**Kick-off: plate-handling arm for laboratory benches**

Our integration customers move microplates by hand between readers, washers and stores. They need a SCARA lab arm on a vertical lift column, with a servo gripper, that works beside people without a fence. We plan 300 a year at a works cost of at most 8,000 euros each.

**Task**
- Carry 0.5 kg at 500 mm/s, accelerating at 2 m/s², unattended round the clock.
- Lift travel 750 mm. The face that takes the user's fingers must come down to 60 mm above the bench or lower.
- Reach at least 520 mm from the first upright axis to the grip centre, over a sweep of at least 160°. The wrist turns at least two full turns each way.
- Grip standard plates, 127.76 × 85.48 mm, across either pair of sides. Fingers are the user's own.
- Repeat within ±0.2 mm.

**People and power loss**
- A hand caught between tool and bench may feel at most 280 N on impact and 140 N held (ISO/TS 15066).
- An external two-channel stop removes motor power.
- When power fails, the arm must not sink, the plate must not drop, and the arm must still know its position afterwards.

**Place**
- Headroom 1,150 mm. Foot at most 220 × 260 mm. Mass at most 30 kg, for two people to lift.
- Bolts to M6 bench holes on 100 × 200 mm, or to existing stands on 150 × 190 mm.
- Dry indoor laboratory. Splashes from the front, up to 150 mm above the bench, must not get straight in. No sealing class is asked.
- Mains 90 to 264 V, at most 365 W, by an IEC C13 lead. Ethernet and nine-pin RS-232. No separate control cabinet.

Processes and suppliers are open.

**Design reasoning**

**What a trapped hand and a plate ask**

1. **The hand sets the largest load.** I estimate 9 kg of moving arm and payload (88 N), or 12 kg with rotor and pulleys. The amplifier carries the weight and may add only 50 N. At 150 mm/s against a hand of 75 N/mm, the blow is 50 + √(50² + 75,000 × 12 × 0.15²) = 201 N. At 500 mm/s it would be 527 N, so the lift slows to 150 mm/s within 100 mm of the bench or any taught surface. I size the structure for 201 N upward at the grip centre.

**Getting low inside 1,150 mm**

2. **The links step downward.** Forearm hangs under upper arm, gripper under forearm. The finger face then comes down to 196 − 67 − 40.5 − 37 = 51.5 mm. With the forearm on top and folding over the upper arm, the finger mounts would have to stay above it, and its top is at 196 mm.

3. **Links of 225 and 210 mm, grip centre 141 mm further.** The elbow stops 13° short of straight, which leaves 573 mm of reach.

4. **The column is frame, guide seat and cabinet in one.** Its height adds up: 160 mm to the lower buffer, 110 mm of carriage plate, 750 mm of travel, 10 mm of buffer and a 5 mm top plate make 1,035 mm.

5. **Two narrow slots, not one wide one.** The shoulder motor rides inside the column, and its belt must come out to a 95 mm pulley. One opening for both belt runs would be 98 mm wide. Two slots of 15.5 mm leave a 67 mm front cover between them, and two cam followers spread the belt round it.

6. **One size 15 rail with two blocks.** The hand load makes about 201 N × 0.75 m = 150 N m. Over 57 mm between blocks that is 2.6 kN each. With the arm turned 45° to the side, pull and side load on a block add up to about 3.5 kN, against a 7.8 kN rating.

**Drives that give way to a hand**

7. **The lift runs on a belt.** A 16 mm ball screw, 0.9 m long with 20 mm lead, would act on the hand like another 4.5 kg. A 100 W motor drives 5:1 to an 18-tooth AT5 pulley: 0.32 × 5 / 0.0143 × 0.95 = 106 N rated, 212 N peak. Holding takes 88 N. One motor turn lifts 18 mm, so 500 mm/s is 1,667 rpm.

8. **Single belt stages turn the joints.** Strain-wave gears at 50:1 are stiffer. They multiply rotor inertia by 2,500, where the shoulder's 4.55:1 multiplies it by 21, and three of them would weigh on the cost target. The needs below are estimates, still to be tested.

| Joint | Motor, ratio | Rated / peak | Needs |
|---|---|---|---|
| Shoulder | 0.64 N m, 4.55 | 2.8 / 5.5 N m | 1.8 |
| Elbow | 0.16 N m, 6.25 | 0.95 / 1.9 N m | 0.75 |
| Wrist | 0.095 N m, 3.75 | 0.34 / 0.68 N m | 0.2 |

9. **Shoulder and elbow share one hollow joint.** A 100-tooth pulley turns in two 70 × 90 × 10 bearings. The hand load tilts the shoulder by 201 × 0.573 = 115 N m. The bearings' middles lie only 10 mm apart: as a radial couple that would be 11.5 kN on each, against a rating of 12 kN. So the pair is matched and preloaded by clamping, which lets the balls take part of the tilt axially. The preload loads them too, so their share must still be worked out, then tested; if it is too high, the bearings must stand further apart. The next joint's motor stands in the 56 mm bore, so its mass stays near the axis. Pulley, flange, bearing retainer, motor cap and motor plate are each one design used twice, which serves the cost.

10. **The wrist has one four-point bearing, 35 × 47 × 7.** It sees 201 × 0.141 = 28 N m, against 40 N m.

**Holding a plate without power**

11. **One pinion between two racks moves both jaws.** Each travels 28 mm, so the opening changes by 56 mm. The plate's sides differ by 42.3 mm, which leaves 13.7 mm to let go. A spring closes the jaws with at least 13 N each. For 4.9 N of plate, the fingers need a friction of 4.9 / 26 = 0.19. If the brake catches the arm going down, at (223 − 88) / 12 = 11.3 m/s², that becomes 10.5 N and 0.4; with 6 N at each jaw it would be 0.88. Opening the jaws stretches the spring to 6.5 + 0.72 × 56 = 47 N. A motor of 0.2 N m would have only 0.2 / 0.0045 = 44 N against it, so a higher gear ratio gives 0.3 N m and 67 N. At 100 mm/s that takes 6.7 W of the motor's 8 W.

**Cables and stop**

12. **Flat harnesses wind like clock springs** over shoulder and elbow, two turns each. An energy chain serves the lift. The wrist gets an 18-wire slip ring, so its turns need no coil in a link only 39 mm high.

13. **Two relays in series cut the 48 V** of the four axes, one for each stop loop, and each reports back. The gripper runs on 24 V and keeps its hold. The lift's brake gives 0.64 × 5 / 0.01432 = 223 N. A lithium cell keeps the absolute encoders counting. Both supplies, 48 V 400 W and 24 V 150 W, stand on a chassis in the column, so no cabinet is needed.

**Making 300 a year**

- Column and front cover: 6063 extrusions. A year takes about 300 m of each, enough to carry a die. Rail seat, feet, window, label recess and holes are machined.
- Links, carriage, gripper housing: 6061 milled from billet, painted. Castings would need patterns, and the bearing seats would still be milled. Each link's two axes are cut in one holding, so they stay parallel.
- Toothed pulleys: aluminium, turned, hobbed, then topped.
- Covers, retainers, guards, chassis: laser-cut sheet, bent where needed.
- Lift motor bracket and idler plate: C45 steel, milled.
- Bought: motors, belts and their pinions, rails, bearings, supplies, energy chain, slip ring, connectors.

**Order of assembly**

1. Gripper; then forearm with wrist, belt and board; then upper arm with elbow and controller.
2. Carriage with shoulder motor, bearings and belt. The long belt is clamped to its plate on the bench.
3. Boards, chassis, rail and chain into the column; carriage down the rail; lift pulley into the hanging belt; tension block and idler.
4. Lift motor, short belt, base, splash guards.
5. Arm onto the shoulder pulley, harness, lens and cap; front cover, top plate, encoder zeros.

For service, the top plate comes off and the front cover slides up to bare the plug-in fuses. Under a shelf at 1,150 mm it rises only 117 mm, which just uncovers them; to take it right out, the arm must first be moved. Each link's lid is held by four screws from below.

**Check against the brief**

- Payload, speed, acceleration, continuous duty: to be tested. The three joints' estimated needs lie under rated torque. The lift holds 88 N of its rated 106 N; accelerating upward takes 88 + 12 × 2 = 112 N, briefly over the rating but under the 212 N peak. The lift may run at 500 mm/s only once all surfaces are taught. The heat of the enclosed motors and supplies must still be worked out.
- Lift 750 mm, reach 573 mm (at least 520), sweep 180° (160°), wrist 2.7 turns each way (2): met.
- Finger face at 51.5 mm (at most 60): met.
- Both plate sides: met for travel, 56 mm against 42.3 mm, with suitable fingers.
- Repeatability: missed by calculation, to be tested. The 0.02 mm flank play of the three joints' pulleys adds up to ±0.24 mm at full reach, and their pinions' play adds as much again, ±0.48 mm in all. The controller must therefore approach every place from one side; how much of the play that takes out is part of the test. If more than ±0.2 mm is left, pulleys and pinions need tighter grooves.
- Hand: 201 N on impact (at most 280) and 50 N held (140) by calculation, only where the slow zone is taught. An untaught surface misses the limit; until all are taught, the controller holds the lift to 150 mm/s throughout, up and down. To be tested. Work without a fence isn't shown: sideways blows must be worked out, also for the empty arm, whose shoulder can turn at 360°/s, and the speeds limited to suit.
- Two-channel stop: cuts the motors of all four axes, to be tested; missed for the gripper, whose 24 V motor stays live to hold its plate. The relays must cut it too and leave the plate to the spring. Its controller shares the 24 V, so the motor needs a feed of its own; room for that in the harnesses is to be checked.
- Power loss: sinking is to be tested, since the brake needs a moment to close. It holds 223 N against 88 N, but through two belts; a broken belt lets the arm fall. The carriage needs its own catch. Its two blocks leave no rail free, so the catch's place, trigger and added mass have to be worked out. Plate hold depends on the fingers, which need a friction of 0.4; to be tested. Position memory: to be tested.
- Height 1,035 mm (at most 1,150), foot 200 × 235 mm (220 × 260), M6 holes on both 100 × 200 and 150 × 190 mm: met.
- Mass: about 25 kg, estimated; to be weighed.
- Mains range and ports: met by the bought units, two supplies for 90 to 264 V and sockets C14, RJ45 and DE-9. No separate cabinet: met. 365 W: to be tested; the controller limits the mean draw.
- Splashes: guards stand to 190 mm; to be tested.
- 300 a year: the processes suit it; machine hours are to be worked out. Cost: not costed; parts and hours must be priced against the 8,000 euros. Belts, shared joint parts and the absence of moulds serve it.

Weak spots that remain:
- The hand load puts 201 × 0.0675 = 13.6 N m of roll on the two jaw blocks; their roll rating is still to be confirmed.
- With the jaws wide open, the gripper's spring is twisted to 8 × 47 × 5.5 / (π × 0.9³) = 900 N/mm², about as much as its wire should bear at rest. For repeated opening the coil's curvature counts too, × 1.23 = 1,110 N/mm²: a spring under less stress is needed, and its life round the clock must be tried: if it breaks, the plate has no sure hold without power.
- The short lift belt has about 36 N in each run after friction, and needs 33.5 N at peak torque. The friction is estimated; whether the belt jumps teeth must be tried under full load; if so, its spring must be stiffer.
- One drill point leaves under 0.8 mm of the column's back wall: the lowest rail screw's, behind the label recess. With a hand caught at the bench, the lower block pulls there with about 2.6 kN, so the thread's hold must be worked out or the recess moved.

**Open slots and an arm that can fall**

The slots are open above the guards, and a finger fits in. This needs its own risk assessment. A strip that travels with the carriage must close each slot; where it rolls up has to be worked out.

The model below has neither these strips, nor the carriage's catch, nor the gripper motor's own feed, nor a gripper spring under less stress. All four hold up its release.

design.py (build123d, millimetres) builds the pieces and their assembly, and ends with product, the parts list, where each made piece names the folder of its shop programs. Its other words: bodies: what moves as one, the first standing still; joins: how the copies of a body hold; joints: a tree, each at 0 in the pose drawn; stops: copies that meet at the end of a range; couples: gears, screws, belts and cables; springs: their two ends; cables: drawn only; order: each copy with the way it comes from, and how far; show: about six seconds of the product at work; stands: false if it is held, hung or bolted down; mounted: what a wall, door or bench holds; slings: cloth or cord fast to two bodies; yearly: how many are made in a year; spec: the ratings, loads, sizes and flows of such a product; drives: what moves each axis; tools: tool points with their payload. Part 1 of 4:

FILE: design.py
"""Four-axis laboratory SCARA on a lift column: 750 mm lift, links of 225 and 210 mm, servo gripper."""
import math
from functools import cache

from build123d import *


# ---- Pose and axes
SHOULDER_X, ARM_Z = 70, 516  # shoulder axis ahead of the column; top of the upper arm
LIFT_LOW, LIFT_STROKE = 196, 750
UPPER_LENGTH, FORE_LENGTH, GRIP_CENTRE = 225, 210, 141
SHOULDER_ANGLE, ELBOW_ANGLE, WRIST_ANGLE = 9, -85, -3
JAW, JAW_SHUT, JAW_STROKE = 46, 40.5, 28  # outer face of a finger mount from the gripper's middle

# ---- Base and column
BASE_LENGTH, BASE_WIDTH, BASE_T, BASE_X = 200, 235, 10, -34
BASE_GRIDS, BENCH_SINK = [(100, 200), (150, 190)], 4  # M6 bench patterns
COLUMN_LENGTH, TOP_T = 1020, 5
COLUMN_TOP = BASE_T + COLUMN_LENGTH
BACK_X, FLANK_X, FLAT_Y, FLANK_Y, BOW = -124, -116, 73, 90, 4
WALL_X, FLANK_T, LIP_X = -114, 5, -3  # inner faces
SLOT_IN, SLOT_OUT = 33.5, 49
T_SLOT_Y, T_SLOT_W, T_SLOT_LIP, T_SLOT_ROOM, T_SLOT_DEPTH = 55, 5.5, 1.8, 9, 4.8
PORTS = [(x, side * y) for x, y in ((-115, 66), (-9, 64)) for side in (1, -1)]  # M5 in both ends
PORT_R = 6
PORT_FACE = PORTS[0][0] + PORT_R
COLUMN_DOWELS, COLUMN_DOWEL_D, COLUMN_DOWEL_BORE = [(-119, 40), (-119, -40)], 4, 3.98  # in the milled foot
WINDOW_X, WINDOW_W, WINDOW_TOP, WINDOW_R = -57.5, 65, 109, 3.2
LABEL_Y, LABEL_Z, LABEL_W, LABEL_H = -1.5, 178, 59, 38
BACK_HOLES = {(5.1, 10): [(35, 180), (43, 174)], (4.2, 10): [(41, 1001), (-23, 1001), (-33, 1019)], (4.2, 5): [(64, 1013)]}  # by diameter and depth
COVER_DOWELS, COVER_GAP, O_RING_GROOVE = [(0, 28.5), (0, -28.5)], 0.3, 0.9  # the front cover stands on two O-rings, squeezed 20%
COVER_LENGTH = COLUMN_LENGTH - COVER_GAP
COVER_RELIEF_W, COVER_RELIEF_H, COVER_RELIEF_X = 46, 60, 1.5  # inside its foot, for the lift motor's encoder
GUARD_Y, GUARD_W, GUARD_H, GUARD_X, GUARD_FOOT, GUARD_T = 44, 26, 180, -4.5, 19, 3
GUARD_SCREWS = [(GUARD_X - 14, side * GUARD_Y) for side in (1, -1)]

# ---- Connector panel; places are (x, z)
PANEL_Y, PANEL_LEFT, PANEL_RIGHT, PANEL_TOP, PANEL_FOOT, PANEL_T = -77.5, -94, -21, 114, 20, 2
PANEL_EAR, PANEL_EAR_LOW, PANEL_PLAY, PANEL_RIB_T = 3.5, 16, 0.25, 2.5  # both side edges slide up between the flank and a rib of the extrusion
PANEL_SCREWS = [(-84, -62), (-68, -62)]  # (x, y) on the base
INLET, SWITCH, ETHERNET, TERMINAL = (-43, 33), (-35.5, 63), (-53, 62), (-66, 44)
CUT_OUTS = {INLET: (27.5, 32), SWITCH: (13, 19.4), ETHERNET: (14.8, 16), TERMINAL: (8, 26)}  # IEC C14, rocker, RJ45, 3.81 mm header
SERIAL, SERIAL_CUT, SERIAL_PITCH = (-81.5, 90), (10.5, 19.3), 25  # DE-9
INLET_DEPTH, SWITCH_DEPTH, ETHERNET_PROUD = 24, 17, 11
BLANK, BLANK_SIZE, BLANK_T, BLANK_PITCH, BLANK_CUT = (-81, 43), (16, 58), 1.5, 47, (11, 38)  # DB-25 option port

# ---- Electronics in the column
CHASSIS_Y, CHASSIS_T, CHASSIS_FRONT, CHASSIS_LOW, CHASSIS_HIGH = -48.5, 1.5, -16.5, 158, 1020
CHASSIS_REAR_EDGE, CHASSIS_FRONT_EDGE = -30, -59.5
CHASSIS_SCREWS = [(-35, z) for z in (170, 450, 730, 1006)]
SUPPLY_X, SUPPLY_W, SUPPLY_H = -58, 76, 28
SUPPLIES = {"Motor supply": (270, 152), "Logic supply": (460, 127), "Dump unit": (600, 64)}  # middle z, length
STOP_BOARD, STOP_BOARD_SIZE, STOP_BOARD_PITCH = (-64, 712), (68, 62), (60, 54)  # (x, z) on the chassis
STOP_PLUGS = {"signals": -18.5, "to foot": -6, "from supply": 6, "dump": 18}  # along its lower edge
FOOT_BOARD = (-44.5, 96)  # (y, z) on the back wall
FOOT_BOARD_SIZE, FOOT_BOARD_PITCH, BOARD_T, BOARD_HOLE, SPACER_H, FOOT_SPACER_H = (49, 69), (41, 61), 1.6, 3.2, 3, 8
FOOT_PLUGS = {"supplies": (7.5, 28.5), "enable": (-9, 29.5), "relays": (-13.5, 21), "stop loop": (-14, 13), "serial": (-17, 5), "ethernet": (-7, 5), "encoder": (4.5, 5),
              "cell": (6, -4), "motor": (-10, -7), "power": (-10, -20), "signals": (9.5, -21)}  # from the board's middle
FOOT_FUSES = [(17, 5), (17, -6)]  # in plug-in holders, in view between splash guard and lift belt once the front cover is off
CELL, CELL_PITCH, RIBBON_X, RIBBON_W = (-52, -41), 40, 11, 8  # (x, y) on the base; the pull ribbon's place under the cell
BASE_EARTHS, COLUMN_EARTH, CHASSIS_EARTH = [(-100, -52), (-104, -12)], (-39, 200), (-88, 166)  # (x, y), (y, z) and (x, z)
LUG_T, LUG_L, LOCK_WASHER_T, TOOTHED_T, BARE_PAD_D, EARTH_STUD_L = 0.8, 17, 0.9, 0.5, 14, 12

# ---- Timing belts: pitch, back and land from the pitch line, depth of the pulley's groove, and half a tooth as (depth, half width)
FINE = (3, 0.8, 0.38, 1.28, [(0, 1.1), (0.83, 0.75), (1.15, 0.35)])  # round teeth, 3M
COARSE = (5, 0.9, 0.6, 1.25, [(0, 1.8), (1.2, 1.25)])  # trapezoid teeth that seat in the groove, AT5
GROOVE_PLAY, HOBS = 0.02, {3: (0.9, 14.5), 5: (1.5, 25)}  # by the belt's pitch: module and angle of the hob whose flank lies along the belt tooth's
PINION_TEETH, LIFT_PINION_TEETH, SHOULDER_PINION_TEETH, JOINT_TEETH, WRIST_TEETH, REDUCTION_TEETH, DRIVE_TEETH = 16, 20, 22, 100, 60, 100, 18
NARROW_BELT_W, BELT_W, WIDE_BELT_W = 6, 9, 12
PINION_HUB = (3.5, 9.75)  # from the motor's flange
LIFT_BELT_OFFSET = 11  # the lift's pinion has its hub outward, so that the motor stands close to its belt
KEYS, KEY_LOW, KEY_L = {8: (2, 1.2), 11: (4, 2.5)}, 5, 16  # DIN 6885 by the shaft: width, and depth in the shaft
PILOT_BORE, BOLT_R, SMALL_PILOT_BORE, SMALL_BOLT_R = 50.1, 35, 30.2, 23  # for the 60 and 40 mm servo flanges
NARROW_BELT_OFFSET, BELT_OFFSET = 14.5, 16  # belt's middle from the motor's flange
FLANGE_T, FLANGE_RIM = 1, 2  # rings under the pulleys of the upright shafts, and how far they stand over the teeth

# ---- Lift drive; places are (y, z) on the back wall
AXLE, LIFT_MOTOR, IDLER = (27, 111.5), (0, 44.6), (27, 976.5)  # for belts of 115 and 364 teeth
LONG_BELT_X, SHORT_BELT_X, REDUCTION_W, REDUCTION_HUB = -101, -89, 11, (40, 4)
LIFT_FLANGE_X, LIFT_BRACKET_T, LIFT_BRACKET_LOW = SHORT_BELT_X + LIFT_BELT_OFFSET, 4, 13
LIFT_LUG_T, LIFT_LUG_W, LIFT_LUG_H, LIFT_LUG_R = 8, 9, 11, 3
LIFT_POSTS, LIFT_PIVOT, LIFT_PIVOT_SINK, LIFT_SWING = [(-36, 42), (36, 22)], (54.5, 64), 6.5, 1.5  # the bracket swings so many degrees each way
LIFT_TENSION, LIFT_SPRING_SINK = (LIFT_FLANGE_X - LIFT_LUG_T / 2, 17.5), 8.5  # (x, y) under the base
LIFT_TENSION_SWAY, LIFT_TENSION_GRIP = 1.5, 6.5  # the tension screw swings with the bracket, and goes deeper into it as the belt is taken up
LIFT_SLOT_W, LIFT_RECESS_W, LIFT_WASHER_T = 5.2, 9.2, 0.5  # a washer bridges the screw's slot, and seats the spring in its recess
TENSION_SPRING, TENSION_SPRING_D = 5.5, 6.6
LIFT_SPRING_Z = LIFT_SPRING_SINK - LIFT_WASHER_T - TENSION_SPRING
DRIVE_LOW, DRIVE_FACE, DRIVE_SEAT_D, KNURL_L, PRESS = -109, 14.5, 23.5, 5, 0.01
AXLE_D, SMALL_BEARING_OD, SMALL_BEARING_W, END_FLOAT = 10, 19, 5, 0.2  # 6800
IDLER_PLATE_T, IDLER_PLATE_TOP, IDLER_LUG, IDLER_HUB_D, IDLER_L = 5.5, 1005, (12, 10, 18), 12, 15  # the lug's width, height and reach from the wall
IDLER_SCREWS, IDLER_TRAVEL = [(IDLER[0] + side * 10.5, 996) for side in (1, -1)], (-4, 2)
IDLER_PULL = (LONG_BELT_X, IDLER[0])  # (x, y): the tension screw stands in the belt's plane
TENSION_BLOCK, TENSION_LOW, TENSION_FLOOR = (20, 34, 22.5), IDLER_PLATE_TOP + IDLER_TRAVEL[1], 1011.5  # reach from the wall, width and height
TENSION_SCREWS, TENSION_SINK = [(IDLER[0] + side * 11, 1023) for side in (1, -1)], 9.5
IDLER_SPRING, IDLER_SPRING_D = 12, 10
RAIL_Y, RAIL_LOW, RAIL_LENGTH, RAIL_W, RAIL_H, RAIL_SINK = -12, 157, 872, 15, 12.5, 6
RAIL_SCREWS = [(RAIL_Y, RAIL_LOW + 16 + 60 * k) for k in range(15)]
RAIL_PAD, RAIL_SHOULDER = 1.5, 4  # the extrusion's pad is milled away under the rail; a strip of it stays as the reference edge
BLOCKS, BLOCK_L, BLOCK_W, BLOCK_H, BLOCK_PITCH = (-5, 52), 56, 34, 24, 26
BUMPER_Y, BUMPER_D, BUMPER_H, BUMPER_BLOCK = -35, 15, 10, (39.5, 26, 14)  # the block's reach from the wall, width and height
CHAIN_Y, CHAIN_W, CHAIN_T, CHAIN_FIXED_X, CHAIN_MOVING_X, CHAIN_TOP, CHAIN_LOOP = 61, 14, 12, -101, -53, 620, 375
CHAIN_SCREWS = [(24, CHAIN_TOP - 5), (24, CHAIN_TOP - 15)]
CHAIN_HARNESS_T, CHAIN_HARNESS_W, RUN_Z, RUN_Y = 3, 10, 55, 54.5  # the chain harness lies flat on the back wall: across under the drive, then up in the corner
WALL_CLIP_T, WALL_CLIP_HOLE = 1, 9  # its screw stands so far from the harness's middle
WALL_CLIPS = [(y, RUN_Z, 90) for y in (-22, 18)] + [(RUN_Y, z, 0) for z in (*range(100, CHAIN_TOP - 20, 95), CHAIN_TOP + 10)]  # (y, z, turn)
WALL_CLIP_SCREWS = [(y, z - WALL_CLIP_HOLE) if turn else (y - WALL_CLIP_HOLE, z) for y, z, turn in WALL_CLIPS]

# ---- Carriage; heights from the top of the upper arm
HOUSING_R, HOUSING_LOW, HOUSING_TOP, HOUSING_BACK, HOUSING_T, HOUSING_EDGE = 56, 2, 55, 5, 5, 1.5
NECK_IN, NECK_OUT, NECK_END, BAY_Y, BAY_WALL, DECK_Z = 34.5, 48, -12, 43, 3.5, 19
PLATE_X, PLATE_T, PLATE_LOW, PLATE_HIGH, PLATE_EDGE = WALL_X + BLOCK_H, 10, -26.5, 74, 42.2
PLATE_FOOT, PLATE_NOTCH = (-24, -36), (19, 45)  # (y, z): the foot strikes the lower bumper; the plate is cut back beside the upper block
CARRIAGE_SCREWS, CARRIAGE_SINK = [(side * 37, z) for side in (1, -1) for z in (9.5, 40)], 4
SHOULDER_MOTOR_X, BRACKET_T, FOLLOWER_D, FOLLOWER_W = -46, 10, 20, 14
FOLLOWERS = [(-14.5, 25), (-14.5, -25)]  # for a belt of 145 teeth
BRACKET_SCREWS, BRACKET_PIVOT, BRACKET_SWING = [(-34, 35), (-57, 35), (-34, -35)], (-57, -34.5), 1.3  # degrees each way
BRACKET_TENSION, BRACKET_SPRING_BORE, BRACKET_SPRING_SINK = (18.5, DECK_Z + BRACKET_T / 2), 9.5, 6
BRACKET_TENSION_SWAY, BRACKET_TENSION_GRIP = 0.6, 8.7  # the tension screw swings with the bracket, and goes deeper into it as the belt is taken up
BRACKET_TAIL_Y, BRACKET_Y, BRACKET_NOSE_Y = 30, 38.5, 37.5  # half widths: tail and nose are cut back to swing clear of the carriage's walls
ANCHOR_Y, ANCHOR_Z, ANCHOR_L, ANCHOR_REACH, CLAMP_T, PLATE_SINK = 31, -10, 30, 18, 4, 4.5
ANCHOR_SCREWS = [(35, ANCHOR_Z + side * 11) for side in (1, -1)]
CLAMP_SCREWS = [(PLATE_X + PLATE_T / 2, ANCHOR_Z + side * 4) for side in (1, -1)]
STOP_SCREWS, STOP_SLEEVE, STOP_CORE_D, STOP_D = [(7.5, 41), (7.5, -41)], 10, 7, 11
INNER_COVER_T, GROMMET_D, INNER_COVER_SCREWS = 2, 11, [(-73, 37.5), (-73, -37.5)]
SHOULDER_BOARD, CARRIAGE_BOARD_SCREWS = (-78, -38, -34, 34), [(-71, 13), (-71, -26), (-53, -26)]  # back, front, right and left edge
CHAIN_PLUG_X, MOTOR_PLUG_X, LAMP_PLUG_X, HARNESS_PLUG_Y = -48.5, -67.5, -62, 6.5
CHAIN_END_SCREWS = [(CHAIN_MOVING_X + side * 10, CHAIN_Y) for side in (1, -1)]
BELT_COVER_Z, BELT_COVER_T = 43.5, 2.5
BELT_COVER_SCREWS, STATUS_SCREWS = [(-56.5, y) for y in (-26, 0, 26)], [(-56.5, 13), (-56.5, -13)]  # from the shoulder axis
HARNESS_T, HARNESS_W, NECK_Y, SHOULDER_CLIPS = 4, 12, 40, (1, 36)  # the shoulder harness stands on edge in two clips
LENS_T, LENS_RIM, LENS_LEDGE, LENS_EDGE, CAP_T = 6, 6, 3, 4, 1.5
LENS_SCREWS = [(53, 0), (-58, 53), (-58, -53)]

# ---- Shoulder and elbow share one joint; heights from the top of the driven link
GAP, BEARING_D, BEARING_OD, BEARING_W = 2, 70, 90, 10  # 6814
SEAT_Z, SPIGOT_Z, SHOULDER_D, LIP_D, HUB_BORE = 5, 8, 75, 85, 56
CLAMP_GAP = 1  # pulley and retainer stand clear by so much, and still clamp a matched pair that is 0.76 under its width (ISO 492)
BEARING_TOP = SEAT_Z + 2 * BEARING_W
SEAT_TOP = BEARING_TOP - CLAMP_GAP
RIM_LOW, RIM_HIGH, HUB_SCREW_Z, HUB_SCREW_R, FLANGE_SCREW_R = 30, 43, 37, 32, 42
JOINT_BELT_Z = (RIM_LOW + RIM_HIGH) / 2
HUB_ANGLES, CAP_ANGLES, HARNESS_ANGLE = [50 + 52 * k for k in range(6)], (0, 180), 45  # the uneven circle clocks the pulley
RETAINER_T, RETAINER_OD, RETAINER_R, RETAINER_GRIP = 2, 101.4, 47.8, 5.8  # hard strip: it dishes like a disc spring as its screws are drawn
MOTOR_CAP_D, MOTOR_CAP_H, MOTOR_CAP_T, DRUM_D, DRUM_WALL = 76, 15.5, 3, 46, 2.5
GRIP_GAP, RIB_T, RIB_ANGLES = HARNESS_T + 0.2, 2.4, (95, 135)  # a rib beside the drum holds the harness
MOTOR_PLATE_T, MOTOR_TRAVEL, CHANNEL_W = 6, 1.5, 34
STAND_X, STAND_Y, ECCENTRIC_D = 56, 26, 12  # from the motor: the plate's two stands lie outside the belt, the eccentric between them pushes the plate
STOP_PIN_D, STOP_PIN_BORE, STOP_PIN_L, STOP_PIN_R, STOP_ANGLE, STOP_GROOVE, STOP_BUFFER_D = 5, 4.98, 20, 50, 174.5, 5, 5.8  # the elbow's hard stop

# ---- Links
LINK_T, LID_T, LID_POST_Z, EDGE_R = 3, 3, -6.5, 2
LID_INSET, BOARD_INSET, POST_R, RING_R, LID_GRIP = 8, 8.5, 5, 38, 3.5
LID_RELIEF = 0.2  # a lid seats on its four posts alone, and stands so far clear of the link's rim
LID_SCREW_Z, LID_UNDER = LID_POST_Z + LID_GRIP - 20, LID_RELIEF - LID_T
UPPER = dict(length=UPPER_LENGTH, root=56, tip=56, height=65, corner=7.5, lid=(36, 169), board=(82, 143))
FORE = dict(length=FORE_LENGTH, root=55, tip=35, height=39, corner=5.5, lid=(32, 160), board=(82, 134))
ELBOW_DROP = UPPER["height"] + GAP
ELBOW_BELT_Z, WRIST_BELT_Z = JOINT_BELT_Z - ELBOW_DROP, -20
ELBOW_MOTOR_X, WRIST_MOTOR_X = 0.6, -0.5  # for belts of 210 and 179 teeth
ELBOW_MOTOR_Z, WRIST_MOTOR_Z = ELBOW_BELT_Z + BELT_OFFSET, WRIST_BELT_Z + NARROW_BELT_OFFSET
CONTROLLER_Z, WRIST_COVER_Z, WRIST_COVER_T = -19, -15.5, 1.5
ELBOW_COVER_Z, ELBOW_COVER_BACK, ELBOW_LEDGE = BELT_COVER_Z - ELBOW_DROP, 168, 1.5  # the elbow harness coils on this cover, over pulley and belt
ELBOW_COVER_SCREWS = [(182, side * 48.5) for side in (1, -1)]
THIN_HARNESS_T, ELBOW_CLIP_Y, ELBOW_CLIPS = 1.6, 47.5, (200, 218)  # it is as wide as the shoulder's, and stands on edge in two clips too
CONTROLLER_PLUGS = {"power": 27, "signals": 2, "elbow motor": -22, "elbow": 22, "button": -24}  # y along the board's back and front edges
BUTTON_X, BUTTON_D, BUTTON_PITCH = 110, 8, 0.75  # brake release

# ---- Wrist; heights from the top of the forearm
WRIST_D, WRIST_OD, WRIST_W, WRIST_SEAT_Z, WRIST_SPIGOT_Z, WRIST_SHOULDER_D = 35, 47, 7, -37, -34, 38  # one four-point bearing, of the 6807's sizes
WRIST_RIM, WRIST_SCREW_Z, WRIST_SCREW_R, WRIST_FLANGE_SCREW_R = 7, -22, 13.5, 23
WRIST_LIP_D, WRIST_RETAINER_T, WRIST_RETAINER_OD, WRIST_RETAINER_R = 43.5, 1.5, 59, 26.5
WRIST_CLAMP_GAP = 0.3  # its one ring is 0.12 under its width at most
SLIP_Z, SLIP_D, SLIP_FLANGE_D, SLIP_SCREW_R, SLIP_CLAMP_T, SLIP_CLAMP_X = -19.5, 15.5, 32, 12, 3, -36
GRIPPER_DROP = FORE["height"] + 1.5

# ---- Gripper; x ahead of the wrist axis, heights from its top
GRIP_R, GRIP_BACK, GRIP_FRONT, GRIP_Y, GRIP_H, GRIP_T = 35, 34, 86, 65, 35, 3
NOTCH_X, NOTCH_Z, TONGUE_Y, FLAP_Z, GRIP_LIP, GRIP_COVER_T = 64, -13, 26, -16, 2, 1.5
BULKHEAD, GRIP_AXIS_Z, GUIDE_X, GUIDE_Z, GUIDE_H = (50, 56), -17.5, 73.5, -6, 10
JAW_RAIL, JAW_RAIL_SINK, JAW_BLOCK, JAW_BLOCK_PITCH = (9, 6.5, 122), 3.5, (20, 28.9), (15, 10)  # miniature rail 9
GUIDE_SCREWS = [(GUIDE_X, y) for y in range(-50, 51, 20)]
GRIP_COVER_SCREWS = [(-22, 22), (-22, -22)] + [(53, y) for y in (-47, -22, 22, 47)]
GRIP_MOTOR_SCREWS = [(10, GRIP_AXIS_Z), (-10, GRIP_AXIS_Z)]  # (y, z)
SPRING_X, SPRING_Z, SPRING_POST_Y, SPRING_HOOK, SPRING_POST_L, SPRING_D, SPRING_WIRE = 59.8, -30, 56, 10.5, 7.5, 6.4, 0.9  # the hook is so far inside the right mount's outer face
MODULE, GEAR_TEETH, GEAR_W, GEAR_HUB_D, GEAR_HUB_L, GRIP_SHAFT_D = 0.5, 18, 5.5, 7.6, 5.5, 3
RACK_X, RACK_W, RACK_LENGTH, RACK_END, RACK_BACK, RACK_SEAT, RACK_SET, RACK_HOLES = 60, 5, 66, 14.3, 9, 5, 8, (3, 11)
MOUNT_X, MOUNT_W, MOUNT_LUG, MOUNT_FOOT, MOUNT_PLATE, MOUNT_LOW, MOUNT_BLOCK, PAD_T = 75, 17, 13, 8, 3.5, -37, 23.5, 6
MOUNT_TOP = GUIDE_Z - GUIDE_H

# ---- Metric screws: pitch, clearance hole; heads as diameter and height
PITCH = {2: 0.4, 2.5: 0.45, 3: 0.5, 4: 0.7, 5: 0.8, 6: 1.0}
CLEAR = {2: 2.4, 2.5: 2.9, 3: 3.4, 4: 4.5, 5: 5.5, 6: 6.6}
CAP_HEAD = {2: 3.8, 2.5: 4.5, 3: 5.5, 4: 7, 5: 8.5, 6: 10}
BUTTON_HEAD = {2.5: (4.7, 1.4), 3: (5.7, 1.65), 4: (7.6, 2.2)}
KEY = {2: 1.5, 2.5: 2, 3: 2.5, 4: 3, 5: 4, 6: 5}
CLINCH_HOLE = 4.2  # for self-clinching nuts M2.5 and M3
EDGE_BREAK = 0.3  # on the cut edges of base, column and the lids' seams that a hand meets
CUT = Mode.SUBTRACT


# ================================================================ Features
def polar(r, angle):
    return r * math.cos(math.radians(angle)), r * math.sin(math.radians(angle))


def circle_of(r, count, first=0):
    return [polar(r, first + 360 * k / count) for k in range(count)]


def grid(dx, dy, centre=(0, 0)):
    return [(centre[0] + i * dx / 2, centre[1] + j * dy / 2) for i in (-1, 1) for j in (-1, 1)]


def wrapped(circles):
    """Each circle (x, y, r) with the angle at which a taut anticlockwise loop meets it, and how far the loop turns on it. r < 0: a hollow bend."""
    normals = []
    for (x, y, r), (u, v, s) in zip(circles, circles[1:] + circles[:1]):
        normals.append(math.degrees(math.atan2(v - y, u - x) - math.acos((r - s) / math.hypot(u - x, v - y))))
    turns = [(out - into) % 360 if r >= 0 else -((into - out) % 360) for (_, _, r), into, out in zip(circles, normals[-1:] + normals[:-1], normals)]
    return [(*c, into, turn) for c, into, turn in zip(circles, normals[-1:] + normals[:-1], turns)]


def outline(circles):
    """The face inside a taut loop round the circles; a radius of 0 is a sharp corner."""
    bends = [[Vector(x, y) + Vector(*polar(r, into + turn * k / 2)) for k in range(3)] for x, y, r, into, turn in wrapped(circles)]
    edges = []
    for bend, following in zip(bends, bends[1:] + bends[:1]):
        if (bend[0] - bend[2]).length > 1e-4:
            edges.append(Edge.make_three_point_arc(*bend))
        edges.append(Edge.make_line(bend[2], following[0]))
    return Face(Wire(edges))


def both_sides(circles):
    """Completes the -y half of a loop by its mirror image."""
    return circles + [(x, -y, r) for x, y, r in reversed(circles) if y]


def panel(x0, x1, y0, y1, r=0):
    return outline([(x0 + r, y0 + r, r), (x1 - r, y0 + r, r), (x1 - r, y1 - r, r), (x0 + r, y1 - r, r)])


def window(centre, size, r=0):
    return panel(centre[0] - size[0] / 2, centre[0] + size[0] / 2, centre[1] - size[1] / 2, centre[1] + size[1] / 2, r)


def slot(a, b, width):
    return outline([(*a, width / 2), (*b, width / 2)])


def arc_band(r, width, first, last):
    """A round-ended band about the origin, anticlockwise from the first angle to the last."""
    a, b, c, d = (polar(r + side * width / 2, angle) for side, angle in ((1, first), (1, last), (-1, last), (-1, first)))
    outer, inner = (polar(r + side * width / 2, (first + last) / 2) for side in (1, -1))
    start, end = (Vector(*polar(r, angle)) + Vector(*polar(width / 2, angle + turn)) for angle, turn in ((first, -90), (last, 90)))
    return Face(Wire([Edge.make_three_point_arc(*points) for points in ((a, outer, b), (b, end, c), (c, inner, d), (d, start, a))]))


def polygon(points):
    return Face(Wire.make_polygon(points))


def pad(face, low, high, on=Plane.XY, mode=Mode.ADD):
    extrude(on.offset(low) * face, amount=high - low, dir=on.z_dir, mode=mode)


def pocket(face, low, high, on=Plane.XY):
    pad(face, low, high, on, CUT)


def turned(profile, points=((0, 0),), on=Plane.XY, mode=Mode.ADD):
    """Revolves the (r, z) profile about an upright axis at each point."""
    body = Solid.revolve(polygon([(r, 0, z) for r, z in profile]), 360, Axis.Z)
    add([on * Pos(*p) * body for p in points], mode=mode)


def boss(points, d, low, high, on=Plane.XY, mode=Mode.ADD):
    turned([(0, low), (d / 2, low), (d / 2, high), (0, high)], points, on, mode)


def drill(points, d, low, high, on=Plane.XY):
    boss(points, d, low, high, on, CUT)


def tap(points, d, mouth, grip, on=Plane.XY):
    """Blind threads for screws that enter by grip (negative: downward), with run-out and drill point."""
    way, core = math.copysign(1, grip), (d - PITCH[d]) / 2
    thread = mouth + grip + way * 1.6 * PITCH[d]
    floor = thread + way * 1.6 * PITCH[d]
    turned([(0, mouth), (d / 2, mouth), (d / 2, thread), (core, thread), (core, floor), (0, floor + way * core * math.tan(math.radians(20)))], points, on, CUT)


def reamed(points, d, mouth, depth):
    """Blind holes for dowels, with the drill's point."""
    turned([(0, mouth), (d / 2, mouth), (d / 2, mouth + depth), (0, mouth + depth + math.copysign(0.283 * d, depth))], points, mode=CUT)


def countersink(points, d, mouth, far, on=Plane.XY):
    head, hole = 1.12 * d, CLEAR[d] / 2
    turned([(0, mouth), (head, mouth), (hole, mouth + math.copysign(head - hole, far - mouth)), (hole, far), (0, far)], points, on, CUT)


def round_edges(builder, z, r):
    fillet(builder.faces().filter_by(Plane.XY).filter_by_position(Axis.Z, z - 0.01, z + 0.01).sort_by(SortBy.AREA)[-1].outer_wire().edges(), r)


def angle_section(x, y, along, up, t):
    """Section of sheet bent at a radius of one thickness: outer corner at (x, y), legs of the signed lengths along x and y."""
    i, j = math.copysign(1, along), math.copysign(1, up)
    shape = outline([(2 * t, 2 * t, 2 * t), (abs(along), 0, 0), (abs(along), t, 0), (2 * t + 1e-6, 2 * t, -t), (t, abs(up), 0), (0, abs(up), 0)])
    return Plane((x, y, 0), (i, 0, 0), (0, 0, i * j)) * shape


def pitch_r(teeth, belt=FINE):
    return teeth * belt[0] / (2 * math.pi)


def tip_r(teeth, belt=FINE):
    return pitch_r(teeth, belt) - belt[2]


def involute(module, teeth, tip, shift=0, backlash=0, steps=1, pressure_angle=20):
    """A hobbed outline, with a groove on +x."""
    alpha, pitch = math.radians(pressure_angle), module * teeth / 2
    base, root = pitch * math.cos(alpha), pitch - module * (1.25 - shift)
    half = (math.pi * module / 2 - 2 * shift * module * math.tan(alpha) + backlash) / (2 * pitch)
    flank = []
    for k in range(steps + 1):
        r = root + (tip - root) * k / steps
        roll = math.acos(min(base / r, 1))
        flank.append((r, math.degrees(half + math.tan(roll) - roll - math.tan(alpha) + alpha)))
    return mirrored_grooves(flank[::-1], teeth)


def mirrored_grooves(flank, teeth):
    """A wheel's outline from one flank of a groove, given as (r, degrees) from the tip to the root."""
    return polygon([polar(r, 360 * k / teeth + a) for k in range(teeth) for r, a in [(r, -a) for r, a in flank] + flank[::-1]])


def hob_of(teeth, belt=FINE):
    """The hob is sunk to the standard depth, and shifted sideways until the belt's tooth just goes in."""
    (module, pressure_angle), tip = HOBS[belt[0]], tip_r(teeth, belt)
    alpha, pitch = math.radians(pressure_angle), module * teeth / 2
    shift, widths = round(1.25 + (tip - belt[3] - pitch) / module, 3), []
    for depth, half in belt[4]:
        r = min(math.hypot(tip - depth, half), tip)
        roll = math.acos(pitch * math.cos(alpha) / r)
        widths.append(2 * pitch * (math.asin((half + GROOVE_PLAY / 2) / r) - math.tan(roll) + roll + math.tan(alpha) - alpha))
    return {"module": module, "shift": shift, "pressure_angle": pressure_angle, "backlash": round(max(widths) - math.pi * module / 2 + 2 * shift * module * math.tan(alpha), 3)}


def hobbed(teeth, belt=FINE):
    # the groove's floor is flat where the belt maker's is round
    return involute(teeth=teeth, tip=tip_r(teeth, belt), steps=1 if teeth > 30 else 3, **hob_of(teeth, belt))


def swung(centre, pivot, angle, width):
    """The slot for a fixed screw in a bracket that swings so far each way."""
    ends = [(Vector(*centre) - Vector(*pivot)).rotate(Axis.Z, side * angle) + Vector(*pivot) for side in (1, -1)]
    return slot(*[(end.X, end.Y) for end in ends], width)


def seat_with_lip(centre, d, lip_d, low, seat, top):
    turned([(0, low), (lip_d / 2, low), (lip_d / 2, seat), (d / 2, seat), (d / 2, top - 0.5), (d / 2 + 0.5, top), (0, top)], [centre], mode=CUT)


# ================================================================ Base and column
FLANK_MID = FLANK_X / 2
FLANK_R = (FLANK_MID**2 + (FLANK_Y - FLAT_Y) ** 2) / (2 * (FLANK_Y - FLAT_Y))
FOOT_BOARD_HOLES = grid(*FOOT_BOARD_PITCH, FOOT_BOARD)
FOOT_BOARD_PEGS, FOOT_BOARD_SCREWS = FOOT_BOARD_HOLES[:2], FOOT_BOARD_HOLES[2:]  # push-in supports behind the lip, where no driver reaches
STOP_BOARD_SCREWS = grid(*STOP_BOARD_PITCH, STOP_BOARD)
BUMPER_TOP = LIFT_LOW + PLATE_FOOT[1]
BUMPER_BLOCK_Z = BUMPER_TOP - BUMPER_H - BUMPER_BLOCK[2] / 2
BUMPER_SCREWS = [(BUMPER_Y + side * BUMPER_BLOCK[1] / 4, BUMPER_BLOCK_Z) for side in (1, -1)]


def flank_inside(x):
    return FLANK_Y - FLANK_R + math.sqrt((FLANK_R - FLANK_T) ** 2 - (x - FLANK_MID) ** 2)


@cache
def column_outline():
    with BuildSketch() as section:
        with BuildLine():
            Polyline((BACK_X, 0), (BACK_X, FLAT_Y), (FLANK_X, FLAT_Y))
            ThreePointArc((FLANK_X, FLAT_Y), (FLANK_MID, FLANK_Y), (0, FLAT_Y))
            mirror(about=Plane.XZ)
            ThreePointArc((0, FLAT_Y), (BOW, 0), (0, -FLAT_Y))
        make_face()
        fillet(section.vertices().filter_by(lambda v: abs(v.Y) > 1 and abs(v.X - FLANK_X) > 1), EDGE_R + 0.5)
    return section.sketch.face()


@cache
def column_section():
    with BuildSketch() as room:
        with BuildLine():
            Line((WALL_X, 0), (WALL_X, flank_inside(WALL_X)))
            ThreePointArc((WALL_X, flank_inside(WALL_X)), (FLANK_MID, FLANK_Y - FLANK_T), (LIP_X, flank_inside(LIP_X)))
            Polyline((LIP_X, flank_inside(LIP_X)), (LIP_X, SLOT_OUT), (2 * BOW, SLOT_OUT), (2 * BOW, 0))
            mirror(about=Plane.XZ)
        make_face()
        for x, y in PORTS:
            add(window((x, y + math.copysign(PORT_R, y)), (2 * PORT_R, 4 * PORT_R), 3), mode=CUT)
        back = PANEL_Y + PANEL_T + PANEL_PLAY
        for edge, way in ((PANEL_LEFT, -1), (PANEL_RIGHT, 1)):  # the ribs behind the connector panel
            tip, root, flank = edge - way * (PANEL_EAR - 0.5), edge + way * PANEL_PLAY, edge + way * 16
            add(polygon([(tip, back), (root, back), (root, -FLANK_Y), (flank, -FLANK_Y), (flank, back + PANEL_RIB_T), (tip, back + PANEL_RIB_T)]), mode=CUT)
    with BuildSketch() as section:
        add(column_outline())
        add(room.sketch, mode=CUT)
        add(panel(WALL_X - 1, WALL_X + RAIL_PAD, RAIL_Y - RAIL_W / 2 - 1, RAIL_Y + RAIL_W / 2 + RAIL_SHOULDER))
        for y in (T_SLOT_Y, -T_SLOT_Y):
            add(window((BACK_X, y), (2 * T_SLOT_DEPTH, T_SLOT_W)), mode=CUT)
            add(panel(BACK_X + T_SLOT_LIP, BACK_X + T_SLOT_DEPTH, y - T_SLOT_ROOM / 2, y + T_SLOT_ROOM / 2), mode=CUT)
    return section.sketch.face()


def connector_window():
    return panel(WINDOW_X - WINDOW_W / 2, WINDOW_X + WINDOW_W / 2, 0, WINDOW_TOP, WINDOW_R)


def label_recess():
    return window((LABEL_Y, LABEL_Z), (LABEL_W, LABEL_H), 4)


def rail_seat():
    edge = RAIL_Y + RAIL_W / 2
    return panel(edge - 2 * RAIL_W, edge, -RAIL_W, COLUMN_TOP + 2 * RAIL_W)


def make_column():
    with BuildPart() as column:
        pad(column_section(), BASE_T, COLUMN_TOP)
        pocket(rail_seat(), WALL_X, WALL_X + RAIL_PAD, Plane.YZ)
        pocket(connector_window(), FLAT_Y, FLANK_Y + 1, Plane.XZ)
        pocket(label_recess(), BACK_X, BACK_X + 1, Plane.YZ)
        for (d, depth), points in BACK_HOLES.items():
            drill(points, d, BACK_X, BACK_X + depth, Plane.YZ)
        drill(FOOT_BOARD_SCREWS + CHASSIS_SCREWS[-1:], 3, BACK_X, WALL_X, Plane.YZ)
        drill(FOOT_BOARD_PEGS, CLEAR[3], BACK_X, PORT_FACE, Plane.YZ)
        for centre, hole, head, depth in ((AXLE, CLEAR[6], 13, 6), (LIFT_PIVOT, CLEAR[5], 14, LIFT_PIVOT_SINK)):
            drill([centre], hole, BACK_X, WALL_X, Plane.YZ)
            drill([centre], head, BACK_X, BACK_X + depth, Plane.YZ)
        tap(RAIL_SCREWS + IDLER_SCREWS + TENSION_SCREWS, 4, WALL_X, -5.5, Plane.YZ)
        tap(LIFT_POSTS, 4, WALL_X, -6, Plane.YZ)
        tap([COLUMN_EARTH], 4, WALL_X, -6.3, Plane.YZ)
        tap(CHASSIS_SCREWS[:-1] + CHAIN_SCREWS + WALL_CLIP_SCREWS, 3, WALL_X, -6.5, Plane.YZ)
        tap(BUMPER_SCREWS, 5, WALL_X, -5.5, Plane.YZ)
        reamed(COLUMN_DOWELS, COLUMN_DOWEL_BORE, BASE_T, 10)
        tap(PORTS, 5, BASE_T, 12)
        tap(PORTS, 5, COLUMN_TOP, -12)
    return column.part


@cache
def front_cover_section():
    with BuildSketch() as section:
        add(column_outline())
        add(panel(LIP_X, 2 * BOW, -SLOT_IN, SLOT_IN), mode=Mode.INTERSECT)
        fillet(section.vertices().filter_by(lambda v: abs(v.Y) > SLOT_IN - 0.1), 1)
    return section.sketch.face()


def cover_relief():
    return window((0, 0), (COVER_RELIEF_W, 2 * COVER_RELIEF_H), 5.5)


def make_front_cover():
    with BuildPart() as cover:
        pad(front_cover_section(), 0, COVER_LENGTH)
        pocket(cover_relief(), LIP_X, COVER_RELIEF_X, Plane.YZ)
        reamed(COVER_DOWELS, 3, 0, 10)
        reamed(COVER_DOWELS, 3, COVER_LENGTH, -10)
    return cover.part


def base_outline():
    return window((BASE_X, 0), (BASE_LENGTH, BASE_WIDTH), 4)


def lift_tension_slot(width):
    """The lift's tension screw and its spring sway in it as the motor's bracket swings."""
    return slot(*ends_of(LIFT_TENSION, 2 * LIFT_TENSION_SWAY), width)


def make_base_plate():
    with BuildPart() as base:
        pad(base_outline(), 0, BASE_T)
        round_edges(base, BASE_T, EDGE_R)
        bench = [p for pattern in BASE_GRIDS for p in grid(*pattern, (BASE_X, 0))]
        drill(bench, CLEAR[6], 0, BASE_T)
        drill(bench, 11, BASE_T - BENCH_SINK, BASE_T)
        drill(PORTS, CLEAR[5], 0, BASE_T)
        drill(PORTS, 9.5, 0, 5.5)
        drill(COVER_DOWELS, 3.1, BASE_T - 5, BASE_T)
        drill(COVER_DOWELS, 7, BASE_T - O_RING_GROOVE, BASE_T)
        tap(GUARD_SCREWS + PANEL_SCREWS + CELL_SCREWS, 3, BASE_T, -6.5)
        tap(BASE_EARTHS, 4, BASE_T, -6)
        drill(COLUMN_DOWELS, COLUMN_DOWEL_D + 0.1, BASE_T - 5, BASE_T)
        pocket(lift_tension_slot(LIFT_SLOT_W), 0, BASE_T)
        pocket(lift_tension_slot(LIFT_RECESS_W), 0, LIFT_SPRING_SINK)
    return base.part


def make_top_plate():
    with BuildPart() as top:
        pad(column_outline(), 0, TOP_T)
        round_edges(top, TOP_T, 1)
        for y in (T_SLOT_Y, -T_SLOT_Y):
            pocket(slot((BACK_X - 5, y), (BACK_X + T_SLOT_DEPTH - T_SLOT_W / 2, y), T_SLOT_W), 0, TOP_T)
        countersink(PORTS, 5, TOP_T, 0)
        drill(COVER_DOWELS, 3.1, 0, 3.5)
    return top.part


def make_splash_guard():
    with BuildPart() as guard:
        pad(angle_section(0, 0, -GUARD_FOOT, GUARD_H, GUARD_T), -GUARD_W / 2, GUARD_W / 2, Plane.XZ)
        drill([(GUARD_SCREWS[0][0] - GUARD_X, 0)], CLEAR[3], 0, GUARD_T)
    return guard.part


def ends_of(centre, pitch):
    return [(centre[0], centre[1] + side * pitch / 2) for side in (1, -1)]

CELL_SCREWS = [(CELL[0] + side * CELL_PITCH / 2, CELL[1]) for side in (1, -1)]


def make_connector_panel():
    inner, outer = -PANEL_Y - PANEL_T, -PANEL_Y
    with BuildPart() as plate:
        pad(angle_section(PANEL_Y, BASE_T, PANEL_FOOT, PANEL_TOP - BASE_T, PANEL_T), PANEL_LEFT + PANEL_EAR, PANEL_RIGHT - PANEL_EAR, Plane.YZ)
        ears = [(PANEL_LEFT, PANEL_EAR_LOW), (PANEL_RIGHT, PANEL_EAR_LOW), (PANEL_RIGHT, PANEL_TOP - PANEL_EAR), (PANEL_RIGHT - PANEL_EAR, PANEL_TOP), (PANEL_LEFT + PANEL_EAR, PANEL_TOP), (PANEL_LEFT, PANEL_TOP - PANEL_EAR)]
        pad(polygon(ears), inner, outer, Plane.XZ)  # the cut corners lead it in behind the flank
        for centre, size in [*CUT_OUTS.items(), (SERIAL, SERIAL_CUT), (BLANK, BLANK_CUT)]:
            pocket(window(centre, size), inner, outer, Plane.XZ)
        drill(ends_of(SERIAL, SERIAL_PITCH), 3.1, inner, outer, Plane.XZ)
        drill(ends_of(BLANK, BLANK_PITCH), CLINCH_HOLE, inner, outer, Plane.XZ)
        drill(PANEL_SCREWS, CLEAR[3], BASE_T, BASE_T + PANEL_T)
    return plate.part


def make_port_blank():
    with BuildPart() as blank:
        pad(window((0, 0), BLANK_SIZE, 1.5), 0, BLANK_T)
        drill(ends_of((0, 0), BLANK_PITCH), CLEAR[3], 0, BLANK_T)
    return blank.part


def supply_screws(name):
    middle, length = SUPPLIES[name]
    return grid(SUPPLY_W - 12, length - 12, (SUPPLY_X, middle))


def make_chassis():
    web = CHASSIS_Y - CHASSIS_T
    with BuildPart() as chassis:
        pad(angle_section(WALL_X, web, SUPPLY_X - WALL_X, CHASSIS_REAR_EDGE - web, CHASSIS_T), CHASSIS_LOW, CHASSIS_HIGH)
        pad(angle_section(CHASSIS_FRONT, CHASSIS_Y, SUPPLY_X - CHASSIS_FRONT, CHASSIS_FRONT_EDGE - CHASSIS_Y, CHASSIS_T), CHASSIS_LOW, CHASSIS_HIGH)
        drill(CHASSIS_SCREWS, CLEAR[3], WALL_X, WALL_X + CHASSIS_T, Plane.YZ)
        drill([COLUMN_EARTH], CLEAR[4], WALL_X, WALL_X + CHASSIS_T, Plane.YZ)
        drill([p for name in SUPPLIES for p in supply_screws(name)], CLEAR[3], -CHASSIS_Y, -web, Plane.XZ)
        drill(STOP_BOARD_SCREWS, CLINCH_HOLE, -CHASSIS_Y, -web, Plane.XZ)
        drill([CHASSIS_EARTH], 4, -CHASSIS_Y, -web, Plane.XZ)  # for the pressed-in earth stud
    return chassis.part


# ================================================================ Lift drive
LIFT_BRACKET_X = LIFT_FLANGE_X - LIFT_BRACKET_T
DRIVE_LENGTH = DRIVE_FACE + REDUCTION_W
AXLE_SEAT = DRIVE_LOW - WALL_X
AXLE_LENGTH = AXLE_SEAT + DRIVE_LENGTH + END_FLOAT


def make_lift_motor_bracket():
    """It swings about its pivot screw: the spring under the base draws it down, and two screws in slots lock it."""
    (y, z), (left, right), low = LIFT_MOTOR, LIFT_POSTS, LIFT_BRACKET_LOW
    near, far, top, r = LIFT_TENSION[1] - LIFT_LUG_W / 2, LIFT_TENSION[1] + LIFT_LUG_W / 2, low + LIFT_LUG_H, LIFT_LUG_R
    with BuildPart() as bracket:
        pad(outline([(y - 27, low + 3, 3), (right[0], low + 6, 6), (*LIFT_PIVOT, 7), (y + 25, z + 26, 4), (y - 26, z + 26, 4), (left[0], left[1] + 2.5, 5.5), (left[0], left[1] - 2.5, 5.5),
                     (y - 35.5, left[1] - 14, -5.5)]), 0, LIFT_BRACKET_T)
        pad(outline([(near, low, 0), (far, low, 0), (far - r, top - r, r), (near + r, top - r, r)]), LIFT_BRACKET_T - LIFT_LUG_T, 0)  # the lug is rounded to clear the pilot's bore
        drill([LIFT_MOTOR], PILOT_BORE, 0, LIFT_BRACKET_T)
        drill([(y + u, z + v) for u, v in circle_of(BOLT_R, 4, 45)], 4, 0, LIFT_BRACKET_T)
        drill([LIFT_PIVOT], 5, 0, LIFT_BRACKET_T)
        for post in LIFT_POSTS:
            pocket(swung(post, LIFT_PIVOT, LIFT_SWING, CLEAR[4]), 0, LIFT_BRACKET_T)
        tap([(LIFT_TENSION[1], LIFT_TENSION[0] - LIFT_BRACKET_X)], 4, -low, -LIFT_TENSION_GRIP, Plane.XZ)
    return bracket.part


def make_bumper_block():
    reach, width, height = BUMPER_BLOCK
    with BuildPart() as block:
        pad(window((BUMPER_Y, BUMPER_BLOCK_Z), (width, height), 1), WALL_X, WALL_X + reach, Plane.YZ)
        drill(BUMPER_SCREWS, CLEAR[5], WALL_X, WALL_X + reach, Plane.YZ)
        tap([(PLATE_X + PLATE_T / 2, BUMPER_Y)], 4, BUMPER_TOP - BUMPER_H, -6)
    return block.part


def axle_profile():
    r, end = AXLE_D / 2 - 0.003, AXLE_LENGTH
    return [(0, 0), (8, 0), (8, AXLE_SEAT - 1), (6.2, AXLE_SEAT - 1), (6.2, AXLE_SEAT), (r, AXLE_SEAT), (r, end - 0.5), (r - 0.5, end), (0, end)]


def make_lift_axle():
    with BuildPart() as axle:
        turned(axle_profile())
        tap([(0, 0)], 6, 0, 8)
        tap([(0, 0)], 4, AXLE_LENGTH, -7.5)
    return axle.part


def drive_pulley_profile():
    """The reduction pulley is pressed on a knurled land; over the front bearing it only has a pilot, so that this seat stays true."""
    seat, web, knurl, pilot, tip = (SMALL_BEARING_OD - PRESS) / 2, 8.3, DRIVE_SEAT_D / 2 + 0.04, DRIVE_SEAT_D / 2 - 0.02, tip_r(DRIVE_TEETH, COARSE)
    return [(seat + 0.3, 0), (tip, 0), (tip, DRIVE_FACE), (knurl, DRIVE_FACE), (knurl, DRIVE_FACE + KNURL_L), (pilot, DRIVE_FACE + KNURL_L + 0.5), (pilot, DRIVE_LENGTH - 0.5), (pilot - 0.5, DRIVE_LENGTH), (seat + 0.3, DRIVE_LENGTH),
            (seat, DRIVE_LENGTH - 0.3), (seat, DRIVE_LENGTH - SMALL_BEARING_W), (web, DRIVE_LENGTH - SMALL_BEARING_W), (web, SMALL_BEARING_W), (seat, SMALL_BEARING_W), (seat, 0.3)]


def cut_teeth(face, tip, low, high):
    pocket(Face(Wire.make_circle(tip + 1), [face.outer_wire()]), low, high)


def make_drive_pulley():
    with BuildPart() as pulley:
        turned(drive_pulley_profile())
        cut_teeth(hobbed(DRIVE_TEETH, COARSE), tip_r(DRIVE_TEETH, COARSE), 0, DRIVE_FACE)
    return pulley.part


def reduction_pulley_profile():
    bore, tip, hub, end = DRIVE_SEAT_D / 2, tip_r(REDUCTION_TEETH), REDUCTION_HUB[0] / 2, REDUCTION_W + REDUCTION_HUB[1]
    return [(bore + 0.5, 0), (tip, 0), (tip, REDUCTION_W), (hub, REDUCTION_W), (hub, end), (bore + 0.5, end), (bore, end - 0.5), (bore, 0.5)]


def make_reduction_pulley():
    with BuildPart() as pulley:
        turned(reduction_pulley_profile())
        cut_teeth(hobbed(REDUCTION_TEETH), tip_r(REDUCTION_TEETH), 0, REDUCTION_W)
    return pulley.part


def idler_slots():
    return [slot(*[(y, z - way) for way in IDLER_TRAVEL], CLEAR[4]) for y, z in IDLER_SCREWS]


def make_idler_plate():
    """The tension screw draws it up by its lug, and two screws in slots lock it."""
    (y, z), (width, height, reach), top = IDLER, IDLER_LUG, IDLER_PLATE_TOP
    with BuildPart() as plate:
        pad(outline([(y, z, 10), (y + 13.5, top - 15, 2), (y + 13.5, top - 2, 2), (y - 13.5, top - 2, 2), (y - 13.5, top - 15, 2)]), 0, IDLER_PLATE_T)
        pad(window((y, top - height / 2), (width, height)), IDLER_PLATE_T, reach)
        drill([(y, IDLER_PULL[0] - WALL_X)], 5, -top, height - top, Plane.XZ)
        countersink([IDLER], 6, 0, IDLER_PLATE_T)
        for face in idler_slots():
            pocket(face, 0, IDLER_PLATE_T)
    return plate.part


def make_tension_block():
    """The idler's spring sits in it. The tension screw's head is flush with its top when the spring gives 471 N."""
    reach, width, height = TENSION_BLOCK
    top = TENSION_LOW + height
    with BuildPart() as block:
        pad(window((WALL_X + reach / 2, IDLER[0]), (reach, width)), TENSION_LOW, top)
        drill([IDLER_PULL], CLEAR[5], TENSION_LOW, top)
        drill([IDLER_PULL], IDLER_SPRING_D + 1, TENSION_FLOOR, top)
        drill(TENSION_SCREWS, CLEAR[4], WALL_X, WALL_X + reach, Plane.YZ)
        drill(TENSION_SCREWS, 8, WALL_X + reach - TENSION_SINK, WALL_X + reach, Plane.YZ)
    return block.part


BLOCK_SCREWS = [p for z in BLOCKS for p in grid(BLOCK_PITCH, BLOCK_PITCH, (RAIL_Y, z))]
BELT_RUN_Y = AXLE[0] + pitch_r(DRIVE_TEETH, COARSE)


def tension_slot():
    """The shoulder's tension screw sways in it as its bracket swings."""
    y, z = BRACKET_TENSION
    return slot((y - BRACKET_TENSION_SWAY, z), (y + BRACKET_TENSION_SWAY, z), CLEAR[4])


def make_carriage_plate():
    (foot_y, foot_z), (notch_y, notch_z) = PLATE_FOOT, PLATE_NOTCH
    with BuildPart() as plate:
        pad(outline([(-BAY_Y + 2, foot_z + 2, 2), (foot_y - 2, foot_z + 2, 2), (foot_y + 5.5, PLATE_LOW - 5.5, -5.5), (PLATE_EDGE - 2, PLATE_LOW + 2, 2), (PLATE_EDGE - 2, notch_z - 2, 2),
                     (notch_y + 5.5, notch_z + 5.5, -5.5), (notch_y - 3, PLATE_HIGH - 3, 3), (-BAY_Y + 3, PLATE_HIGH - 3, 3)]), 0, PLATE_T)
        drill(BLOCK_SCREWS + CARRIAGE_SCREWS + ANCHOR_SCREWS, CLEAR[4], 0, PLATE_T)
        drill(BLOCK_SCREWS + ANCHOR_SCREWS, 8, PLATE_T - PLATE_SINK, PLATE_T)
        pocket(tension_slot(), 0, PLATE_T)
        drill([BRACKET_TENSION], BRACKET_SPRING_BORE, 0, BRACKET_SPRING_SINK)
        drill(CARRIAGE_SCREWS, 8, 0, CARRIAGE_SINK)  # flush heads pass the idler
        tap([(z, x - PLATE_X) for x, z in CLAMP_SCREWS], 4, PLATE_EDGE, -8, Plane.YZ)
    return plate.part


def long_belt_wheels():
    return [(*AXLE, pitch_r(DRIVE_TEETH, COARSE), DRIVE_TEETH, 0), (*IDLER, pitch_r(DRIVE_TEETH, COARSE), DRIVE_TEETH, 0)]


def anchor_grooves():
    """Heights of the belt's teeth beside the anchor."""
    heights = [z - ARM_Z for (y, z), _ in belt_teeth(long_belt_wheels(), COARSE) if y > AXLE[0]]
    return [z for z in heights if abs(z - ANCHOR_Z) < ANCHOR_L / 2 + COARSE[4][0][1]]


def make_belt_anchor():
    face = BELT_RUN_Y - COARSE[2]
    with BuildPart() as anchor:
        pad(panel(ANCHOR_Y, face, ANCHOR_Z - ANCHOR_L / 2, ANCHOR_Z + ANCHOR_L / 2), -ANCHOR_REACH, 0)
        for z in anchor_grooves():
            pocket(window((face, z), (2 * COARSE[3], 2 * COARSE[4][0][1])), -ANCHOR_REACH, 0)
        tap(ANCHOR_SCREWS, 4, 0, -10.5)
    return anchor.part


def make_belt_clamp():
    with BuildPart() as clamp:
        pad(panel(PLATE_X - ANCHOR_REACH, PLATE_X + PLATE_T / 2, ANCHOR_Z - ANCHOR_L / 2, ANCHOR_Z + ANCHOR_L / 2, 2), 0, CLAMP_T)
        pad(window((PLATE_X + PLATE_T / 2, ANCHOR_Z), (PLATE_T + 3, 21), 2), 0, CLAMP_T)
        drill(CLAMP_SCREWS, CLEAR[4], 0, CLAMP_T)
    return clamp.part


# ================================================================ Carriage and shoulder
CARRIAGE_REAR = PLATE_X + PLATE_T
WINDOW_BACK = LIP_X - 1.5


def at_shoulder(points):
    return [(SHOULDER_X + x, y) for x, y in points]


def housing_outline(inset=0, back=HOUSING_BACK - SHOULDER_X, corner=2.5):
    r = HOUSING_R - inset
    return outline(both_sides([(back + corner, corner - r, corner), (0, 0, r)]))


def make_carriage():
    on_axis = Plane.XY.shift_origin((SHOULDER_X, 0, 0))
    bay, room = BAY_Y - BAY_WALL, HOUSING_R - HOUSING_T
    with BuildPart() as carriage:
        pad(housing_outline(0, -80, 5), HOUSING_LOW, HOUSING_TOP, on_axis)
        round_edges(carriage, HOUSING_LOW, HOUSING_EDGE)
        pad(housing_outline(), HOUSING_LOW, HOUSING_TOP, on_axis, Mode.INTERSECT)  # the rounded edge runs out at the back
        pad(outline(both_sides([(CARRIAGE_REAR + 1, 1 - BAY_Y, 1), (NECK_END - 8, -BAY_Y - 5.5, -5.5), (NECK_END + 1, 1 - NECK_OUT, 1), (HOUSING_BACK - 3.2, -NECK_OUT - 3.2, -3.2), (HOUSING_BACK + 2, -NECK_OUT - 4, 2)])), HOUSING_LOW, HOUSING_TOP)
        pocket(panel(WINDOW_BACK, HOUSING_BACK, -NECK_IN, NECK_IN, 3.2), HOUSING_LOW, HOUSING_TOP)  # the front cover passes through
        pocket(housing_outline(HOUSING_T, -room, 5.5), SEAT_TOP, HOUSING_TOP, on_axis)
        pocket(panel(HOUSING_BACK + 3, SHOULDER_X - 40, -44, 44, 5.5), BELT_COVER_Z, HOUSING_TOP)
        for side in (1, -1):  # the belt and the harness pass through the necks
            pocket(slot((-9, side * 39.5), (SHOULDER_X - 40, side * 39.5), 11), SEAT_TOP, HOUSING_TOP)
        pocket(panel(-66, WINDOW_BACK + 0.5, -bay, bay, 5.5), DECK_Z, HOUSING_TOP)
        pocket(panel(CARRIAGE_REAR - 1, -50, -32, 32), DECK_Z, HOUSING_TOP)
        pocket(window((SHOULDER_MOTOR_X, 0), (64, 62), 4.5), HOUSING_LOW, DECK_Z)
        seat_with_lip((SHOULDER_X, 0), BEARING_OD, LIP_D, HOUSING_LOW, SEAT_Z, SEAT_TOP)
        tap(at_shoulder(circle_of(RETAINER_R, 6, 30)), 2.5, SEAT_TOP, -RETAINER_GRIP)
        tap(at_shoulder(BELT_COVER_SCREWS + STATUS_SCREWS), 3, BELT_COVER_Z, -7.5)
        tap(at_shoulder(LENS_SCREWS), 2, HOUSING_TOP, -5)
        tap(INNER_COVER_SCREWS, 3, HOUSING_TOP, -6)
        tap(BRACKET_SCREWS, 3, DECK_Z, -6)
        tap([BRACKET_PIVOT], 4, DECK_Z, -8)
        tap(STOP_SCREWS, 5, HOUSING_LOW, 10)
        tap(CARRIAGE_SCREWS, 4, CARRIAGE_REAR, 10, Plane.YZ)
    return carriage.part


BRACKET_REAR = SHOULDER_MOTOR_X - 31


def make_shoulder_motor_bracket():
    with BuildPart() as bracket:
        pad(outline(both_sides([(BRACKET_REAR + 2, 2 - BRACKET_TAIL_Y, 2), (-67, -BRACKET_TAIL_Y - 4.5, -4.5), (-58, 4 - BRACKET_Y, 4), (-33, -BRACKET_Y, 0), (-13.5, 7 - BRACKET_NOSE_Y, 7)])), 0, BRACKET_T)
        drill([(SHOULDER_MOTOR_X, 0)], PILOT_BORE, 0, BRACKET_T)
        drill([(SHOULDER_MOTOR_X + x, y) for x, y in circle_of(BOLT_R, 4, 45)], 5, 0, BRACKET_T)
        drill(FOLLOWERS, 6, 0, BRACKET_T)
        drill([BRACKET_PIVOT], 5.1, 0, BRACKET_T)
        for screw in BRACKET_SCREWS:
            pocket(swung(screw, BRACKET_PIVOT, BRACKET_SWING, CLEAR[3]), 0, BRACKET_T)
        tap([(BRACKET_TENSION[0], BRACKET_T / 2)], 4, BRACKET_REAR, BRACKET_TENSION_GRIP, Plane.YZ)
    return bracket.part
